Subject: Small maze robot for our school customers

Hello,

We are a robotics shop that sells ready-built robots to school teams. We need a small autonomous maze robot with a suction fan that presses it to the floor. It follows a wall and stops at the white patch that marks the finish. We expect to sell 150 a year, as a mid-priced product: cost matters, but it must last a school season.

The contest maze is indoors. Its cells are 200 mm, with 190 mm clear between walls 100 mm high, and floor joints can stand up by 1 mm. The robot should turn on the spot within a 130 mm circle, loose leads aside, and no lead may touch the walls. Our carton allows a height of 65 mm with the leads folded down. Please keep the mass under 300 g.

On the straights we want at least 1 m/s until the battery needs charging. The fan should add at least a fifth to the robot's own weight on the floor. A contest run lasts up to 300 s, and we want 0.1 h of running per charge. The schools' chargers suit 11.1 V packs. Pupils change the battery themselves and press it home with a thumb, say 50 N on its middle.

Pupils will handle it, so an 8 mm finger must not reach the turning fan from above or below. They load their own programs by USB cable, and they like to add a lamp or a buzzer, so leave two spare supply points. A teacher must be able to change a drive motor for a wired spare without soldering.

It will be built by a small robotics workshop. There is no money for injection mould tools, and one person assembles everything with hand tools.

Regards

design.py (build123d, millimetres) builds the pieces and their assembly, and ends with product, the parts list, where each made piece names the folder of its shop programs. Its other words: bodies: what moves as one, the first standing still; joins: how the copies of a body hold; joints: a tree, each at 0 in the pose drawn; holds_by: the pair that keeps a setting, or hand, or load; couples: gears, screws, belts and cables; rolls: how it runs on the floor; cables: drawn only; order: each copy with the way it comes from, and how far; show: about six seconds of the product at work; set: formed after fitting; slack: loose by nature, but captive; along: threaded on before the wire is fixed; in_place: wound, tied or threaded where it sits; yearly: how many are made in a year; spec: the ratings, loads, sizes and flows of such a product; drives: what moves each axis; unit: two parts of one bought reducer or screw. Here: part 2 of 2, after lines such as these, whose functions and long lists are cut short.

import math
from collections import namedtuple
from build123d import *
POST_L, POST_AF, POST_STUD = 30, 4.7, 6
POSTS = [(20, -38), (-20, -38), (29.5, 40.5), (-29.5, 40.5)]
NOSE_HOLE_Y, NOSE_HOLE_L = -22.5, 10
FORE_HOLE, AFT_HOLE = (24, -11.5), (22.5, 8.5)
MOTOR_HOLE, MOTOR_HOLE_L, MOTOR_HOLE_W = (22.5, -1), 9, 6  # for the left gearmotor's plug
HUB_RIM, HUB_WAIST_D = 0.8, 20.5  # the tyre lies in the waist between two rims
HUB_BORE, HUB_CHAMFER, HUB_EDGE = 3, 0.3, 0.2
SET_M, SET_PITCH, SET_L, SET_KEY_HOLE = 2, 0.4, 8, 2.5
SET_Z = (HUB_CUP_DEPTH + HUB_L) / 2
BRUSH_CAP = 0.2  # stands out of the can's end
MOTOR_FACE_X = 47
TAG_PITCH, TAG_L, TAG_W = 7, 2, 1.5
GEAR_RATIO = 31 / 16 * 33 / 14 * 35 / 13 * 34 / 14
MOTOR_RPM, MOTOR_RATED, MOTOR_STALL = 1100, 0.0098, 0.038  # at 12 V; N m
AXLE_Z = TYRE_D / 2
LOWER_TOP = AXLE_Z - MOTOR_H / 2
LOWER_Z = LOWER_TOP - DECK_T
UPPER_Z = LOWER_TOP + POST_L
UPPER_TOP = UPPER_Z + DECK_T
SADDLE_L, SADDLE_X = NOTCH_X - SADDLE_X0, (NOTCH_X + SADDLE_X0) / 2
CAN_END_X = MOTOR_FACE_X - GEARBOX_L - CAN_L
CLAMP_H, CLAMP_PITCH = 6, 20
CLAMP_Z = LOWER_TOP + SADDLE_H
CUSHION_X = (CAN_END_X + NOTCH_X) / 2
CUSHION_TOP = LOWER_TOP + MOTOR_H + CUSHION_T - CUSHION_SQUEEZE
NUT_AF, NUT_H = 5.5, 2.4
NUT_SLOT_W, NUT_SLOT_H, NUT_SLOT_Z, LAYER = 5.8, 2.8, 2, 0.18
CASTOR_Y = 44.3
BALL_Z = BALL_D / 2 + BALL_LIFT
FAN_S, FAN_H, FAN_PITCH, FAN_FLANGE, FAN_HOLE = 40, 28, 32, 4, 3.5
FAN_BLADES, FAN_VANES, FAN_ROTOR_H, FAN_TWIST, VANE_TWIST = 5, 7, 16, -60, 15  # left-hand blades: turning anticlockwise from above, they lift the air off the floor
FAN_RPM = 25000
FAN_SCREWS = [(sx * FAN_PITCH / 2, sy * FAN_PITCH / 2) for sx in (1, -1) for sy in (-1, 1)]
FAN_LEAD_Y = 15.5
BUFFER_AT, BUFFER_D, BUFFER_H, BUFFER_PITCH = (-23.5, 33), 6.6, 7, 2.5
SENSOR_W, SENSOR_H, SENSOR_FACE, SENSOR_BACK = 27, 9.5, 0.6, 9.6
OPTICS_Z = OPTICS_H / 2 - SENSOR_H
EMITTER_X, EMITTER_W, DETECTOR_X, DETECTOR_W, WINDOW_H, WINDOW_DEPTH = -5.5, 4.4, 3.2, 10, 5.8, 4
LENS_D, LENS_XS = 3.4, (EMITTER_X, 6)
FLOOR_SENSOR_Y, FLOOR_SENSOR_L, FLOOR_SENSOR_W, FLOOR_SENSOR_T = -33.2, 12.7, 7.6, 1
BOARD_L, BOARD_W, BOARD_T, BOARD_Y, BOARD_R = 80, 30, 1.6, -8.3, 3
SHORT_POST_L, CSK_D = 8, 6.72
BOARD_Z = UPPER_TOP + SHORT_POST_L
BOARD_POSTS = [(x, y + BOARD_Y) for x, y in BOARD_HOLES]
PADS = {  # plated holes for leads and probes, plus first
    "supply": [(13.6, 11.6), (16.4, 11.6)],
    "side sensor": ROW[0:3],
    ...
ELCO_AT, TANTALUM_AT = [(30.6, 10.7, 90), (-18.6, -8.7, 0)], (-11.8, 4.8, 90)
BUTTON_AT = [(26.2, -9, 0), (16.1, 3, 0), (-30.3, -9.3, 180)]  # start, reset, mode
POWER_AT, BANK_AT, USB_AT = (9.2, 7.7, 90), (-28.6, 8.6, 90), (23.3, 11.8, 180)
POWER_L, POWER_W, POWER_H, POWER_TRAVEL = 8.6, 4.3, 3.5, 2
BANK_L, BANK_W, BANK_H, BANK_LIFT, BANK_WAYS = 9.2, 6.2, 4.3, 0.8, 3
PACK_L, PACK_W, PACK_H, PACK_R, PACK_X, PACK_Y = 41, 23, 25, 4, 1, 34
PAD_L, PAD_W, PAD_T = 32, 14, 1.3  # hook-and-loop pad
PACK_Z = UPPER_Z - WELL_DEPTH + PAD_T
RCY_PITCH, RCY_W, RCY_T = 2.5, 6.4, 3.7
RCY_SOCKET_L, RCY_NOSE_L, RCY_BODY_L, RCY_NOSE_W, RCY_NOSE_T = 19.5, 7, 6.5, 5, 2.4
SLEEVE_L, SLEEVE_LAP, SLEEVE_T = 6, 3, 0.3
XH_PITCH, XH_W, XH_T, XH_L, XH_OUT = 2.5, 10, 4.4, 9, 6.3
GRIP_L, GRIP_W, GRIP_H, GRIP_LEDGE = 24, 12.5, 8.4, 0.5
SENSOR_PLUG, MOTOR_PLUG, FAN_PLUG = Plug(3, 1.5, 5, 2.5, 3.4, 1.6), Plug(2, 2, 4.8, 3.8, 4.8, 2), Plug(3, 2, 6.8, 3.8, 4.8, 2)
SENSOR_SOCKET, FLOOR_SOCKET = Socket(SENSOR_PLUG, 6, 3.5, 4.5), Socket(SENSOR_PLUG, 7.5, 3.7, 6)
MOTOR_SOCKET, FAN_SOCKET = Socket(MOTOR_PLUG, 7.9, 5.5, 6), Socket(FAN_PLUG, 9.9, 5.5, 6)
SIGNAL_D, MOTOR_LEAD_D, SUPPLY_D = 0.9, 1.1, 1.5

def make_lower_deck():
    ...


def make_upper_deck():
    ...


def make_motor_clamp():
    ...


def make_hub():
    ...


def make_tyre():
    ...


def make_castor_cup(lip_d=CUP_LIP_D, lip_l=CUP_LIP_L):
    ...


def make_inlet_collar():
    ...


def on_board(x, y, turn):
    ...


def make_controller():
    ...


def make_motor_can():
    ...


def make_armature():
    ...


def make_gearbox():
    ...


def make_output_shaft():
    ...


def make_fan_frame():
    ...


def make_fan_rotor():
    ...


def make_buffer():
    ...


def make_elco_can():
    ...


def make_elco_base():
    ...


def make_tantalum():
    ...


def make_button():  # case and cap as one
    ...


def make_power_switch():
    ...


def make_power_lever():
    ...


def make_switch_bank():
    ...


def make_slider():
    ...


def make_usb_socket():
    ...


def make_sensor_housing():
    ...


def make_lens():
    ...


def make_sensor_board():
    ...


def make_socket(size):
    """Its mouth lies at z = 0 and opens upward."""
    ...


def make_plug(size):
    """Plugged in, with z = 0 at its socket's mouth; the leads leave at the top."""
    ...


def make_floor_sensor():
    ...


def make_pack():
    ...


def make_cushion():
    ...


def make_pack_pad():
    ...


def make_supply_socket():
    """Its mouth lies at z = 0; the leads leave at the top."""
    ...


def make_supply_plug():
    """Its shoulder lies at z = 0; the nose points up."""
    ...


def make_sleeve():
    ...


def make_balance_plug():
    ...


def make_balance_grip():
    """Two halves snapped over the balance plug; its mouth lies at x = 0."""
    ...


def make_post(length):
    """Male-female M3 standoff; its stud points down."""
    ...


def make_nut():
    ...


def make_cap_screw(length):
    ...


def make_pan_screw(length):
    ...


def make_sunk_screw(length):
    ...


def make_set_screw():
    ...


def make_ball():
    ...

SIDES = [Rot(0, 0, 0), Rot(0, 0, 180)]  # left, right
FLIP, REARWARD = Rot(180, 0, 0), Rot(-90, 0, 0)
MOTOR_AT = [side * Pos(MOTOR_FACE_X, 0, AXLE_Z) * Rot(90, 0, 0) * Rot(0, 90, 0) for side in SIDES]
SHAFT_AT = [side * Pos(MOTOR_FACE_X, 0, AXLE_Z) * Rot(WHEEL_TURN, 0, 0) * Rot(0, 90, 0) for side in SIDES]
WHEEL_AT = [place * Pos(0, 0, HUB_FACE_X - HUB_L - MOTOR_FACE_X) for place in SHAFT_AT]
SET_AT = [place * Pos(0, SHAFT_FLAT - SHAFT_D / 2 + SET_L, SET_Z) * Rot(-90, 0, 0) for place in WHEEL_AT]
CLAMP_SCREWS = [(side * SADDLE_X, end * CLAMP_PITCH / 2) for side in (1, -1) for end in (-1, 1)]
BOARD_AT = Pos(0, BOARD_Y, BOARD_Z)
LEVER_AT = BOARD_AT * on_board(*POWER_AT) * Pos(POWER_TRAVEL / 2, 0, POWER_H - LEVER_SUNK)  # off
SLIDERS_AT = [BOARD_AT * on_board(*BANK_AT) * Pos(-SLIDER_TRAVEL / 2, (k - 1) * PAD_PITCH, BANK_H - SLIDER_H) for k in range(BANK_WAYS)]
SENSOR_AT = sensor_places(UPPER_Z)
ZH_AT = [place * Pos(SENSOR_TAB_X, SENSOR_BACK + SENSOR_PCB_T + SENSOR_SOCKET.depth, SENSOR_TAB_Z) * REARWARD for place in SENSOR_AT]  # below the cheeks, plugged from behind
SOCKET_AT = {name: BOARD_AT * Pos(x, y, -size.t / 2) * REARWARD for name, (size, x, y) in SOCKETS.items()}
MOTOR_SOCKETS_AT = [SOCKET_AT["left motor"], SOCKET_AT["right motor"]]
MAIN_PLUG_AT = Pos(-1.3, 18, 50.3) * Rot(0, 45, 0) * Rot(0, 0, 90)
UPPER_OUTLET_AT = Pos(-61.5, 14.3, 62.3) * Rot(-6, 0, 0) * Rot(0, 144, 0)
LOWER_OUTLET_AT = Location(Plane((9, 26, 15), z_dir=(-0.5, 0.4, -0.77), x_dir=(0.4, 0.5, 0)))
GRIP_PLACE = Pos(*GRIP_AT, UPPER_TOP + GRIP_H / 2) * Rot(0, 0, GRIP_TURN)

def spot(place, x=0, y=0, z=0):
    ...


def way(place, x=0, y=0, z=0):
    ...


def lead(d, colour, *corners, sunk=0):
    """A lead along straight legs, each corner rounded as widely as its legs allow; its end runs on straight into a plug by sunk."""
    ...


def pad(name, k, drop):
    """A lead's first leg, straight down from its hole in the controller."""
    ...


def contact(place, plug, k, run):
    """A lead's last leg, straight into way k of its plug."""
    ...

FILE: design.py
def harness():
    leads = []
    (fore_x, fore_y), (aft_x, aft_y), (motor_x, motor_y), (can_x, can_y) = FORE_HOLE, AFT_HOLE, MOTOR_HOLE, BUFFER_AT
    zh_sunk, ph_sunk = [plug.proud + plug.sunk for plug in (SENSOR_PLUG, MOTOR_PLUG)]
    for k, colour in enumerate(("red", "black", "yellow")):  # wall sensors: 5 V, ground, signal; their loops let the controller lift off its studs
        n = k - 1
        leads += [
            lead(SIGNAL_D, colour, *pad("nose sensor", k, 4.9), (10, -6, 42.7 - 1.8 * n), (n - 1, NOSE_HOLE_Y + 0.2 - 0.6 * n, 42.2), *contact(ZH_AT[0], SENSOR_PLUG, k, 3.8), sunk=zh_sunk),
            lead(SIGNAL_D, colour, *pad("slant sensor", k, 3.8), (8.7, -5.4, 45.6 + 1.4 * n), (fore_x - 1.4, fore_y + 1.3 * n, 44.5), (fore_x - 0.8, fore_y - 1.5 + 0.5 * n, 31.4 - 1.6 * n),
                 *contact(ZH_AT[1], SENSOR_PLUG, k, 3.7), sunk=zh_sunk),
            lead(SIGNAL_D, colour, *pad("side sensor", k, 4), (-3.4, -6.2 - 0.3 * n, 45.3 - 1.3 * n), (15 + n, -1.3 - n, 45), (aft_x + 2.3 + 0.6 * n, aft_y - 1.2, 46), (aft_x + 1.7 + 1.2 * n, aft_y + 2.8 + 0.5 * n, 36.7),
                 *contact(ZH_AT[2], SENSOR_PLUG, k, 4.6 + 0.6 * n), sunk=zh_sunk)]
    for k, colour in enumerate(("#6b4a36", "#2f5fc4", "black")):  # floor sensor: 5 V, ground, signal
        n, end_y = k - 1, FLOOR_SENSOR_Y + FLOOR_SENSOR_W / 2 - 1
        leads.append(lead(SIGNAL_D, colour, (1.5 * n, end_y, LOWER_Z), (1.5 * n, end_y, 13 + 1.2 * n), (-14, -27 + 0.5 * n, 12 + 1.2 * n), (-31 + n, -26 + 0.5 * n, 13.5 + n), (-34 + 1.3 * n, -21, 25), (-26 + n, aft_y + 0.7, 29.5),
                          (-aft_x - 2.5 + n, aft_y + 1, 39.5), *contact(SOCKET_AT["floor sensor"], SENSOR_PLUG, k, 4.8), sunk=zh_sunk))
    for k, colour in enumerate(("red", "black")):
        n, x, tag_z = 1 - 2 * k, CAN_END_X - BRUSH_CAP - 0.7, AXLE_Z + TAG_W / 2
        tag_y = n * TAG_PITCH / 2
        leads += [  # gearmotors
            lead(MOTOR_LEAD_D, colour, (x, tag_y, tag_z), (x, tag_y, 20), (x, 1.5 * n, 27), (motor_x, motor_y + 0.7 * n, 35), (motor_x, motor_y + 0.5 * n, 42.5), (11.4, motor_y + 0.9 * n, 42.5), (11, 10.2, 44.5 - 1.2 * n),
                 *contact(SOCKET_AT["left motor"], MOTOR_PLUG, k, 5.2), sunk=ph_sunk),
            lead(MOTOR_LEAD_D, colour, (-x, tag_y, tag_z), (-x, tag_y, 25 + n), (-x + 0.7 - 0.6 * n, aft_y + 1.6, 31.5), (1 - aft_x - 0.7 * n, aft_y + 2, UPPER_Z),
                 *contact(SOCKET_AT["right motor"], MOTOR_PLUG, k, 3.6), sunk=ph_sunk)]
        pin, run_z = (can_x, can_y + n * BUFFER_PITCH / 2, LOWER_TOP + BUFFER_H + 2), 22.4 - 0.6 * n
        leads += [  # the fan, by way of its capacitor
            lead(MOTOR_LEAD_D, colour, pin, (-12, 37 + n, run_z), (6, 39, run_z), (17, 32, run_z), (20, 19.5, run_z), (aft_x - 1.1, aft_y - 1.8 - 1.2 * n, 24.4), (aft_x - 1.7 + 0.4 * n, aft_y - 1.3, 46), (8, 11.8, 48.8 + 0.9 * n),
                 *contact(SOCKET_AT["fan"], FAN_PLUG, 2 * k, 5), sunk=ph_sunk),
            lead(MOTOR_LEAD_D, colour, pin, (-28 - 0.6 * n, 29 + n, 18), (-29 - 0.6 * n, 21, 23), (-28 - 0.6 * n, FAN_LEAD_Y + 0.6 * n, 27), (-27, FAN_LEAD_Y + 0.6 * n, 35), (-FAN_S / 2, FAN_LEAD_Y + 0.6 * n, 35))]
        way_x, (x, y) = n * RCY_PITCH / 2, PADS["supply"][k]
        leads += [  # pack to plug, socket to controller
            lead(SUPPLY_D, colour, spot(MAIN_PLUG_AT, way_x, 0, -RCY_BODY_L), spot(MAIN_PLUG_AT, way_x, 0, -11), (-27.5, 17.3 + 0.6 * n, 42.5), (-26 + 1.4 * n, 29.5 - way_x, 42.5), (PACK_X - PACK_L / 2, 29.5 - way_x, 42.5)),
            lead(SUPPLY_D, colour, spot(MAIN_PLUG_AT, way_x, 0, RCY_SOCKET_L), spot(MAIN_PLUG_AT, way_x, 0, RCY_SOCKET_L + 6), (24.5 - n, 10 + n, 62), (19.5, 6.5 + 0.4 * n, 56 + n), (x, y + BOARD_Y, BOARD_Z + BOARD_T))]
        leads += [  # two switched outlets, with plus in the same way as on the pack's plug
            lead(SUPPLY_D, colour, *pad("upper outlet", k, 6), (-43 - n, -4 - n, 42.5), spot(UPPER_OUTLET_AT, way_x, 0, RCY_SOCKET_L + 5.5), spot(UPPER_OUTLET_AT, way_x, 0, RCY_SOCKET_L)),
            lead(MOTOR_LEAD_D, colour, *pad("lower outlet", k, 3.8), (aft_x + 3.3, aft_y - 1.5 - 0.7 * n, 45), (aft_x + 3.4 - 0.9 * n, aft_y - 1.2, 31.4), (18.6 - 0.8 * n, 13.2, 28.2), (19.5, 18.4, 26.4 - 0.9 * n),
                 spot(LOWER_OUTLET_AT, way_x, 0, -11), spot(LOWER_OUTLET_AT, way_x, 0, -RCY_BODY_L))]
    for k, colour in enumerate(("black", "red", "red", "red")):  # balance lead
        n = 1.2 * (k - 1.5)
        leads.append(lead(SIGNAL_D, colour, spot(GRIP_PLACE, XH_OUT - XH_L, n), spot(GRIP_PLACE, -GRIP_L - 4, n), (2, 18.5 + n, 41.1), (-33 + n, 18.5 + n, 41.1), (-33 + n, 34.5 - n, 41.1), (PACK_X - PACK_L / 2, 34.5 - n, 41.1)))
    return leads


if __name__ == "__main__":
    lower_deck, upper_deck, motor_clamp, hub, tyre, castor_cup, controller = make_lower_deck(), make_upper_deck(), make_motor_clamp(), make_hub(), make_tyre(), make_castor_cup(), make_controller()
    motor_can, armature, gearbox, output_shaft = make_motor_can(), make_armature(), make_gearbox(), make_output_shaft()
    sensor_housing, lens, sensor_board, sensor_socket, sensor_plug = make_sensor_housing(), make_lens(), make_sensor_board(), make_socket(SENSOR_SOCKET), make_plug(SENSOR_PLUG)
    motor_socket, motor_plug = make_socket(MOTOR_SOCKET), make_plug(MOTOR_PLUG)
    supply_socket, supply_plug, long_post, short_post, nut, ball = make_supply_socket(), make_supply_plug(), make_post(POST_L), make_post(SHORT_POST_L), make_nut(), make_ball()
    elco_base, elco_can, button, slider, cushion = make_elco_base(), make_elco_can(), make_button(), make_slider(), make_cushion()
    deck_screw, clamp_screw, fan_screw, post_screw, set_screw = make_cap_screw(8), make_pan_screw(12), make_pan_screw(25), make_sunk_screw(6), make_set_screw()
    assembly = Compound(children=[
        Pos(0, 0, LOWER_Z) * lower_deck,  # Lower deck-1
        Pos(0, 0, UPPER_Z) * upper_deck,  # Upper deck-1
        *[Pos(x, y, LOWER_TOP) * Rot(0, 0, 30 * (y < 0)) * long_post for x, y in POSTS],  # Long post
        *[Pos(x, y, LOWER_Z) * FLIP * nut for x, y in POSTS],  # Post nut
        *[Pos(x, y, UPPER_TOP) * deck_screw for x, y in POSTS],  # Deck screw
        *[place * motor_can for place in MOTOR_AT],  # Motor can
        *[place * armature for place in MOTOR_AT],  # Armature
        *[place * gearbox for place in MOTOR_AT],  # Gearbox
        *[place * output_shaft for place in SHAFT_AT],  # Output shaft
        *[side * Pos(SADDLE_X, 0, CLAMP_Z) * motor_clamp for side in SIDES],  # Motor clamp
        *[side * Pos(CUSHION_X, 0, CUSHION_TOP) * cushion for side in SIDES],  # Clamp cushion
        *[Pos(x, y, CLAMP_Z + CLAMP_H) * clamp_screw for x, y in CLAMP_SCREWS],  # Clamp screw
        *[Pos(x, y, LOWER_TOP + NUT_SLOT_Z + NUT_SLOT_H - NUT_H) * nut for x, y in CLAMP_SCREWS],  # Clamp nut
        *[place * hub for place in WHEEL_AT],  # Hub
        *[place * tyre for place in WHEEL_AT],  # Tyre
        *[place * set_screw for place in SET_AT],  # Set screw
        *[Pos(0, end * CASTOR_Y, LOWER_TOP) * castor_cup for end in (-1, 1)],  # Castor cup
        *[Pos(0, end * CASTOR_Y, BALL_Z) * ball for end in (-1, 1)],  # Castor ball
        Pos(0, 0, LOWER_TOP) * make_fan_frame(),  # Fan frame-1
        Pos(0, 0, LOWER_TOP) * make_fan_rotor(),  # Fan rotor-1
        Pos(0, 0, LOWER_TOP) * make_inlet_collar(),  # Inlet collar-1
        *[Pos(x, y, LOWER_Z) * FLIP * fan_screw for x, y in FAN_SCREWS],  # Fan screw
        *[Pos(x, y, LOWER_TOP + FAN_FLANGE) * Rot(0, 0, math.degrees(math.atan2(y, x)) + 30) * nut for x, y in FAN_SCREWS],  # Fan nut
        Pos(*BUFFER_AT, LOWER_TOP) * make_buffer(),  # Fan capacitor-1
        *[place * sensor_housing for place in SENSOR_AT],  # Sensor housing
        *[place * Pos(x, SENSOR_FACE + WINDOW_DEPTH, OPTICS_Z) * Rot(90, 0, 0) * lens for place in SENSOR_AT for x in LENS_XS],  # Sensor lens
        *[place * sensor_board for place in SENSOR_AT],  # Sensor board
        *[place * sensor_socket for place in ZH_AT],  # Sensor socket
        *[place * sensor_plug for place in (*ZH_AT, SOCKET_AT["floor sensor"])],  # Sensor plug
        Pos(0, FLOOR_SENSOR_Y, LOWER_Z) * make_floor_sensor(),  # Floor sensor-1
        *[Pos(x, y, BOARD_Z) * FLIP * short_post for x, y in BOARD_POSTS],  # Short post
        *[Pos(x, y, UPPER_Z) * FLIP * post_screw for x, y in BOARD_POSTS],  # Post screw
        BOARD_AT * controller,  # Controller-1
        *[BOARD_AT * on_board(*at) * elco_base for at in ELCO_AT],  # Capacitor base
        *[BOARD_AT * on_board(*at) * elco_can for at in ELCO_AT],  # Capacitor can
        BOARD_AT * on_board(*TANTALUM_AT) * make_tantalum(),  # Tantalum capacitor-1
        *[BOARD_AT * on_board(*at) * button for at in BUTTON_AT],  # Button
        BOARD_AT * on_board(*POWER_AT) * make_power_switch(),  # Power switch-1
        LEVER_AT * make_power_lever(),  # Power lever-1
        BOARD_AT * on_board(*BANK_AT) * make_switch_bank(),  # Switch bank-1
        *[place * slider for place in SLIDERS_AT],  # Bank slider
        BOARD_AT * on_board(*USB_AT) * make_usb_socket(),  # USB socket-1
        *[place * motor_socket for place in MOTOR_SOCKETS_AT],  # Motor socket
        *[place * motor_plug for place in MOTOR_SOCKETS_AT],  # Motor plug
        SOCKET_AT["fan"] * make_socket(FAN_SOCKET),  # Fan socket-1
        SOCKET_AT["fan"] * make_plug(FAN_PLUG),  # Fan plug-1
        SOCKET_AT["floor sensor"] * make_socket(FLOOR_SOCKET),  # Floor socket-1
        *[Pos(x, y, BOARD_Z + BOARD_T) * Rot(0, 0, 30) * nut for x, y in BOARD_POSTS],  # Board nut
        Pos(PACK_X, PACK_Y, PACK_Z - PAD_T) * make_pack_pad(),  # Pack pad-1
        Pos(PACK_X, PACK_Y, PACK_Z) * make_pack(),  # Pack-1
        *[place * supply_socket for place in (MAIN_PLUG_AT, UPPER_OUTLET_AT)],  # Supply socket
        *[place * supply_plug for place in (MAIN_PLUG_AT, LOWER_OUTLET_AT)],  # Supply plug
        LOWER_OUTLET_AT * Pos(0, 0, SLEEVE_LAP - RCY_BODY_L) * make_sleeve(),  # Plug sleeve-1
        GRIP_PLACE * make_balance_plug(),  # Balance plug-1
        GRIP_PLACE * make_balance_grip(),  # Balance grip-1
    ])


def copies(name, count):
    return [f"{name}-{k}" for k in range(1, count + 1)]


def post_threads(length):
    return [{"male": True, "d": 3, "pitch": 0.5, "from": [0, 0, 0], "to": [0, 0, -POST_STUD]}, {"male": False, "d": 3, "pitch": 0.5, "from": [0, 0, length], "to": [0, 0, length - 6]}]


GEARMOTOR = "micro metal gear motor N20 with 30:1 spur gearbox, 12 V 0.75 A stall, 1100 rpm"
FAN = "axial fan 40 x 40 x 28 with brushless motor, 12 V 18 W, 25000 rpm"
WALL_SENSOR = "infrared distance sensor GP2Y0A51SK, 20 to 150 mm, 5 V 12 mA"
BALANCE_PLUG = "balance plug JST XH, 4 ways, with clip-on grip"
ELCO = "electrolytic capacitor 22 uF 25 V, 4 x 5.4, surface mount"
POWER_SWITCH = "slide switch SPDT, 8.6 x 4.3, 2 mm travel, 12 V 0.1 A"
SWITCH_BANK = "DIP switch, 3 ways, surface mount"
ON_BOARD = [*copies("Capacitor base", 2), "Tantalum capacitor-1", *copies("Button", 3), "Power switch-1", "Switch bank-1", "USB socket-1"]
BOARD_SOCKETS = [*copies("Motor socket", 2), "Fan socket-1", "Floor socket-1"]
BOARD_PLUGS = [*copies("Motor plug", 2), "Fan plug-1", "Sensor plug-4"]
M3_NUT = {"bought": "ISO4032 M3", "finish": "zinc steel"}
WHEELS = [("left", 1), ("right", -1)]
VOLTS = 11.1
OF_RATING = VOLTS / 12  # gearmotors and fan are rated at 12 V
CELL = 200  # one square of the maze
UPWARD, DOWNWARD = [0, 0, 1], [0, 0, -1]

product = {
    "name": "Maze-solving mini robot with suction fan",
    "yearly": 150,
    "pieces": {
        "Lower deck": {"folder": "lower_deck", "material": "PETG", "finish": "#303032 plastic"},
        "Upper deck": {"folder": "upper_deck", "material": "PETG", "finish": "#303032 plastic"},
        "Motor clamp": {"folder": "motor_clamp", "material": "PETG", "finish": "#303032 plastic"},
        "Inlet collar": {"folder": "inlet_collar", "material": "PETG", "finish": "#303032 plastic"},
        "Hub": {"folder": "hub", "material": "aluminium 6061-T6", "finish": "aluminium", "threads": [{"male": False, "d": SET_M, "pitch": SET_PITCH, "from": [0, HUB_WAIST_D / 2, SET_Z], "to": [0, HUB_BORE / 2, SET_Z]}]},
        "Tyre": {"folder": "tyre", "material": "silicone", "finish": "#ff4614 rubber"},
        "Castor cup": {"folder": "castor_cup", "material": "PA6", "finish": "#e2e0e8 plastic", "set": True},
        "Controller": {"folder": "controller", "material": "FR4", "finish": "white plastic"},
        "Motor can": {"bought": GEARMOTOR, "material": "steel", "finish": "zinc steel", "grams": 3.8},
        "Armature": {"bought": GEARMOTOR, "material": "steel", "finish": "copper", "grams": 2.2},
        "Gearbox": {"bought": GEARMOTOR, "material": "brass", "finish": "brass", "grams": 2.9},
        "Output shaft": {"bought": GEARMOTOR, "material": "steel", "finish": "steel", "grams": 0.9},
        "Fan frame": {"bought": FAN, "material": "pbt, glass-filled", "finish": "black plastic", "grams": 29},
        "Fan rotor": {"bought": FAN, "material": "pbt, glass-filled, on a steel ring magnet", "finish": "black plastic", "grams": 13},
        "Fan capacitor": {"bought": "electrolytic capacitor 100 uF 25 V, 6.3 x 7", "material": "aluminium", "finish": "aluminium", "grams": 0.4},
        "Capacitor base": {"bought": ELCO, "material": "PPS", "finish": "black plastic", "grams": 0.03},
        "Capacitor can": {"bought": ELCO, "material": "aluminium", "finish": "aluminium", "grams": 0.1},
        "Tantalum capacitor": {"bought": "tantalum capacitor 47 uF 16 V, case C", "material": "epoxy", "finish": "#e8b24a plastic", "grams": 0.15},
        "Button": {"bought": "tact button 4.2 x 3.2 x 2.5, surface mount, 12 V 50 mA", "material": "PA6", "finish": "#e6e0c8 plastic", "grams": 0.06},
        "Power switch": {"bought": POWER_SWITCH, "material": "steel", "finish": "blackened steel", "grams": 0.3},
        "Power lever": {"bought": POWER_SWITCH, "material": "acetal", "finish": "black plastic", "grams": 0.02},
        "Switch bank": {"bought": SWITCH_BANK, "material": "PPS", "finish": "#262626 plastic", "grams": 0.35},
        "Bank slider": {"bought": SWITCH_BANK, "material": "PA6", "finish": "white plastic", "grams": 0.01},
        "USB socket": {"bought": "receptacle USB micro-B, upright", "material": "steel", "finish": "nickel", "grams": 0.25},
        "Sensor housing": {"bought": WALL_SENSOR, "material": "ABS", "finish": "#2a2a2c plastic", "grams": 1.7},
        "Sensor lens": {"bought": WALL_SENSOR, "material": "acrylic", "finish": "#15151c plastic", "grams": 0.05},
        "Sensor board": {"bought": WALL_SENSOR, "material": "FR4", "finish": "#3f7d4a plastic", "grams": 0.7},
        "Sensor socket": {"bought": WALL_SENSOR, "material": "PA6", "finish": "#3a3a3c plastic", "grams": 0.1},
        "Sensor plug": {"bought": "plug JST ZH, 3 ways, 1 A", "material": "PA6", "finish": "black plastic", "grams": 0.1},
        "Floor socket": {"bought": "socket JST ZH, 3 ways, 1 A, side entry, surface mount", "material": "PA6", "finish": "#3a3a3c plastic", "grams": 0.2},
        "Motor socket": {"bought": "socket JST PH, 2 ways, 2 A, side entry, surface mount", "material": "PA6", "finish": "#3a3a3c plastic", "grams": 0.3},
        "Motor plug": {"bought": "plug JST PH, 2 ways, 2 A", "material": "PA6", "finish": "black plastic", "grams": 0.15},
        "Fan socket": {"bought": "socket JST PH, 3 ways, 2 A, side entry, surface mount", "material": "PA6", "finish": "#3a3a3c plastic", "grams": 0.4},
        "Fan plug": {"bought": "plug JST PH, 3 ways, 2 A", "material": "PA6", "finish": "black plastic", "grams": 0.2},
        "Floor sensor": {"bought": "reflectance sensor QTR-1A, 5 V 17 mA", "material": "FR4", "finish": "#3f7d4a plastic", "grams": 0.3},
        "Pack": {"bought": "lithium polymer pack 3S, 11.1 V 450 mAh 80C, with balance lead", "material": "foil pouch, lithium polymer", "finish": "#121214 plastic", "grams": 43},
        "Pack pad": {"bought": "self-adhesive hook-and-loop pad 32 x 14", "material": "fabric", "finish": "black fabric", "grams": 0.4},
        "Clamp cushion": {"bought": "self-adhesive silicone strip 6.5 x 2.5, 50 Shore A, 9 long", "material": "silicone", "finish": "black rubber", "grams": 0.17},
        "Supply socket": {"bought": "socket JST RCY, 2 ways, 3 A", "material": "PA6", "finish": "#d22a2e plastic", "grams": 0.5},
        "Supply plug": {"bought": "plug JST RCY, 2 ways, 3 A", "material": "PA6", "finish": "#d22a2e plastic", "grams": 0.3},
        "Plug sleeve": {"bought": "heat-shrink sleeve 6 x 6", "material": "polyolefin", "finish": "#28346e plastic", "grams": 0.05},
        "Balance plug": {"bought": BALANCE_PLUG, "material": "PA6", "finish": "white plastic", "grams": 0.4},
        "Balance grip": {"bought": BALANCE_PLUG, "material": "PP", "finish": "#e6dfe3 plastic", "grams": 1},
        "Castor ball": {"bought": "BALL 8"},
        "Long post": {"bought": "male-female hexagon standoff M3 x 30 + 6, 4.7 across flats, brass", "material": "brass", "finish": "brass", "grams": 4.8, "threads": post_threads(POST_L)},
        "Short post": {"bought": "male-female hexagon standoff M3 x 8 + 6, 4.7 across flats, brass", "material": "brass", "finish": "brass", "grams": 1.3, "threads": post_threads(SHORT_POST_L)},
        "Deck screw": {"bought": "ISO4762 M3x8", "finish": "zinc steel"},
        "Clamp screw": {"bought": "ISO7045 M3x12", "finish": "zinc steel"},
        "Fan screw": {"bought": "ISO7045 M3x25", "finish": "zinc steel"},
        "Post screw": {"bought": "ISO10642 M3x6", "finish": "zinc steel"},
        "Set screw": {"bought": "ISO4026 M2x8"},
        "Post nut": M3_NUT,
        "Clamp nut": M3_NUT,
        "Fan nut": M3_NUT,
        "Board nut": M3_NUT,
    },
    "bodies": {
        "chassis": ["Lower deck-1"],
        **{f"{name} wheel": [f"{part}-{k}" for part in ("Output shaft", "Hub", "Tyre", "Set screw")] for k, (name, _) in enumerate(WHEELS, 1)},
        **{f"{name} armature": [f"Armature-{k}"] for k, (name, _) in enumerate(WHEELS, 1)},
        "fan": ["Fan rotor-1"],
        "power lever": ["Power lever-1"],
        "front ball": ["Castor ball-1"],
        "rear ball": ["Castor ball-2"],
    },
    "joins": [
        *[[f"Tyre-{k}", f"Hub-{k}", "overmould"] for k in (1, 2)],
        *[[name, "Lower deck-1", "glue"] for name in (*copies("Castor cup", 2), "Floor sensor-1", "Fan capacitor-1")],
        *[[name, "Upper deck-1", "glue"] for name in (*copies("Sensor housing", 3), "Pack pad-1")],  # the sensors by hot melt, which lets go with a drop of alcohol
        *[[f"Clamp cushion-{k}", f"Motor clamp-{k}", "glue"] for k in (1, 2)],
        *[[name, "Controller-1", "solder"] for name in (*ON_BOARD, *BOARD_SOCKETS)],
        *[[f"Sensor plug-{k}", f"Sensor socket-{k}", "press"] for k in (1, 2, 3)],  # plugged in, and held by its contacts' grip
        *[[plug, socket, "press"] for plug, socket in zip(BOARD_PLUGS, BOARD_SOCKETS)],  # plugged in likewise
        ["Supply plug-1", "Supply socket-1", "press"],  # plugged in by hand; the pair and the two spare outlets hang on their leads
        ["Plug sleeve-1", "Supply plug-2", "crimp"],  # shrunk on with hot air
        ["Pack-1", "Pack pad-1", "rests"],  # hook-and-loop tape holds it down
        ["Balance grip-1", "Upper deck-1", "rests"],
    ],
    "joints": [
        *[{"name": f"{name} {part}", "type": "hinge", "on": "chassis", "moves": f"{name} {part}", "at": [side * MOTOR_FACE_X, 0, AXLE_Z], "axis": [1, 0, 0]} for part in ("wheel", "armature") for name, side in WHEELS],
        {"name": "fan", "type": "hinge", "on": "chassis", "moves": "fan", "at": [0, 0, LOWER_TOP + FAN_ROTOR_H], "axis": UPWARD},
        *[{"name": name, "type": "ball", "on": "chassis", "moves": name, "at": [0, end * CASTOR_Y, BALL_Z], "axis": [1, 0, 0], "slack": True} for name, end in (("front ball", -1), ("rear ball", 1))],
        {"name": "power", "type": "slide", "on": "chassis", "moves": "power lever", "at": list(spot(LEVER_AT)), "axis": [0, -1, 0], "range": [0, POWER_TRAVEL], "holds_by": ["Power lever-1", "Power switch-1"]},
    ],
    "couples": [{"follows": f"{name} armature", "drive": f"{name} wheel", "ratio": GEAR_RATIO, "between": [f"Armature-{k}", f"Output shaft-{k}"], "unit": True} for k, (name, _) in enumerate(WHEELS, 1)],
    "drives": [
        *[{"joint": f"{name} wheel", "by": [f"Motor can-{k}", f"Armature-{k}"], "rated": MOTOR_RATED, "peak": round(MOTOR_STALL * OF_RATING, 3), "speed": round(MOTOR_RPM * 6 * OF_RATING)} for k, (name, _) in enumerate(WHEELS, 1)],
        {"joint": "fan", "by": ["Fan frame-1", "Fan rotor-1"], "rated": 0.004, "peak": 0.007, "speed": round(FAN_RPM * 6 * OF_RATING)},
    ],
    "rolls": {"along": [0, -1, 0], "wheels": [["left wheel", "Tyre-1"], ["right wheel", "Tyre-2"]]},
    # Pack rail: 3S pack, 11.1 V, 12.6 V when charged; through the RCY plug, a 5 A slow fuse and the transistor that the power switch works; off, it cuts drives, fan and logic.
    #   At 12.6 V it takes 2.2 A when running and 2.8 A at most for any length of time, since the tyres slip at 0.55 A a motor; the plug bears 3 A for good. A start takes 3.3 A for 30 ms.
    #   The pack has no protection board: the fuse guards it, and a Zener cut-off opens that transistor under about 9.8 V, whatever the program does. It is charged off the robot.
    # 5 V rail: 78M05 on the pack rail, 500 mA, cooled by the ground plane; processor, bridges and the four sensors take 75 mA, 110 at most. USB feeds this rail alone, for programming; a TVS array guards its lines.
    # Left and right gearmotor: an IFX9201 bridge each, 6 A, for 0.8 A at stall; a red and black pair from the motor's tags to a two-way PH plug. The bridge brakes by shorting the winding.
    # Fan: low-side transistor on the pack rail, on or off, 1.6 A; a red and black pair by way of its capacitor to a three-way PH plug, which fits no motor's socket.
    # Nose, slant and side sensor: 5 V and an analogue input each; red, black and yellow leads, soldered to the controller on the bench, with a ZH plug at the sensor.
    # Floor sensor: 5 V and an analogue input; brown, blue and black leads with a ZH plug at the controller.
    # Two spare outlets on the pack rail, each behind a diode and a 0.1 A resettable fuse, so that a pack plugged in there feeds nothing; a red and black pair each.
    # The balance lead goes to the charger only.
    "cables": harness(),
    "order": [  # every screw and nut gets thread locker of a kind fit for plastics
        {"put": ["Lower deck-1"]},
        *[step for k in (1, 2) for step in (
            {"group": f"castor {k}", "steps": [{"put": [f"Castor ball-{k}"]}, {"put": [f"Castor cup-{k}"], "from": UPWARD, "travel": 10}]},
            {"put": [f"@castor {k}"], "from": UPWARD, "travel": 12})],
        {"put": ["Floor sensor-1"], "from": DOWNWARD, "travel": 5},
        {"put": ["Inlet collar-1"], "from": UPWARD, "travel": 10},
        {"put": ["Fan frame-1", "Fan rotor-1"], "from": UPWARD, "travel": 15},
        *[step for k in (1, 2, 3, 4) for step in (  # one corner at a time: a finger holds the nut down, and the fan's duct keeps it from turning
            {"put": [f"Fan nut-{k}"], "from": UPWARD, "travel": 10},
            {"put": [f"Fan screw-{k}"], "from": DOWNWARD, "travel": 28})],
        *[step for k, (_, side) in enumerate(WHEELS, 1) for step in (
            {"put": [f"Clamp nut-{2 * k - 1}", f"Clamp nut-{2 * k}"], "from": [side, 0, 0], "travel": 12},
            {"put": [f"{part}-{k}" for part in ("Motor can", "Armature", "Gearbox", "Output shaft")], "from": UPWARD, "travel": 30})],
        *[step for k in (1, 2) for step in (
            {"group": f"clamp {k}", "steps": [{"put": [f"Motor clamp-{k}"]}, {"put": [f"Clamp cushion-{k}"], "from": DOWNWARD, "travel": 8}]},
            {"put": [f"@clamp {k}"], "from": UPWARD, "travel": 25})],
        {"put": copies("Clamp screw", 4), "from": UPWARD, "travel": 15},
        {"put": ["Fan capacitor-1"], "from": UPWARD, "travel": 10},
        {"put": copies("Long post", 4), "from": UPWARD, "travel": 10},
        {"put": copies("Post nut", 4), "from": DOWNWARD, "travel": 6},
        *[step for k, (name, side) in enumerate(WHEELS, 1) for step in (
            {"group": f"{name} wheel", "steps": [{"put": [f"Hub-{k}"]}, {"put": [f"Tyre-{k}"], "in_place": "poured"}]},
            {"put": [f"@{name} wheel"], "from": [side, 0, 0], "travel": 25},
            {"put": [f"Set screw-{k}"], "from": way(SET_AT[k - 1], z=1), "travel": 14})],
        {"group": "controller", "steps": [
            {"put": ["Controller-1"]},
            {"put": BOARD_SOCKETS, "from": DOWNWARD, "travel": 8},
            {"put": ["Tantalum capacitor-1", *copies("Button", 3), "USB socket-1"], "from": UPWARD, "travel": 8},
            *[{"put": [f"Capacitor base-{k}", f"Capacitor can-{k}"], "from": UPWARD, "travel": 8} for k in (1, 2)],
            {"put": ["Switch bank-1", *copies("Bank slider", BANK_WAYS)], "from": UPWARD, "travel": 8},
            {"put": ["Power switch-1", "Power lever-1"], "from": UPWARD, "travel": 10}]},
        {"group": "upper deck", "steps": [  # it comes off again as one, with four plugs and four screws, and bares the motor clamps
            {"put": ["Upper deck-1"]},
            {"put": copies("Short post", 4), "from": UPWARD, "travel": 10},
            {"put": copies("Post screw", 4), "from": DOWNWARD, "travel": 20},
            *[{"put": [f"Sensor housing-{k}", f"Sensor lens-{2 * k - 1}", f"Sensor lens-{2 * k}", f"Sensor board-{k}", f"Sensor socket-{k}"], "from": DOWNWARD, "travel": 15} for k in (1, 2, 3)],
            {"put": ["@controller"], "from": UPWARD, "travel": 10},
            {"put": copies("Board nut", 4), "from": UPWARD, "travel": 8},
            *[{"put": [f"Sensor plug-{k}"], "from": way(place, z=1), "travel": 5} for k, place in enumerate(ZH_AT, 1)]]},
        {"group": "lower outlet", "steps": [{"put": ["Supply plug-2"]}, {"put": ["Plug sleeve-1"], "from": way(LOWER_OUTLET_AT, z=-1), "travel": 6}]},
        {"put": ["@lower outlet"], "from": [0, 1, 1], "travel": 30},
        {"put": ["@upper deck"], "from": UPWARD, "travel": 20},
        {"put": copies("Deck screw", 4), "from": UPWARD, "travel": 12},
        {"put": BOARD_PLUGS, "from": [0, 1, 0], "travel": 6},
        {"put": ["Pack pad-1"], "from": UPWARD, "travel": 20},
        {"put": ["Pack-1"], "from": UPWARD, "travel": 20},
        {"put": ["Balance plug-1", "Balance grip-1"], "from": UPWARD, "travel": 20},
        {"put": ["Supply socket-2", "Supply plug-1"], "from": UPWARD, "travel": 20},
        {"put": ["Supply socket-1"], "from": way(MAIN_PLUG_AT, z=1), "travel": 15},
    ],
    "show": [
        {"move": {"power": POWER_TRAVEL}, "seconds": 0.5},
        {"move": {"fan": 720}, "seconds": 1},
        {"move": {"roll": CELL, "fan": 3240}, "seconds": 2.2},
        {"move": {"roll": 0, "fan": 5760}, "seconds": 2.2},
    ],
    "spec": {
        "grams": 250,
        "volts": VOLTS,
        "run_hours": 0.1,  # a run lasts 300 s at most
        "loads": [{"on": "Pack-1", "newtons": 50, "way": DOWNWARD}],  # a thumb presses the pack onto its pad
    },
}
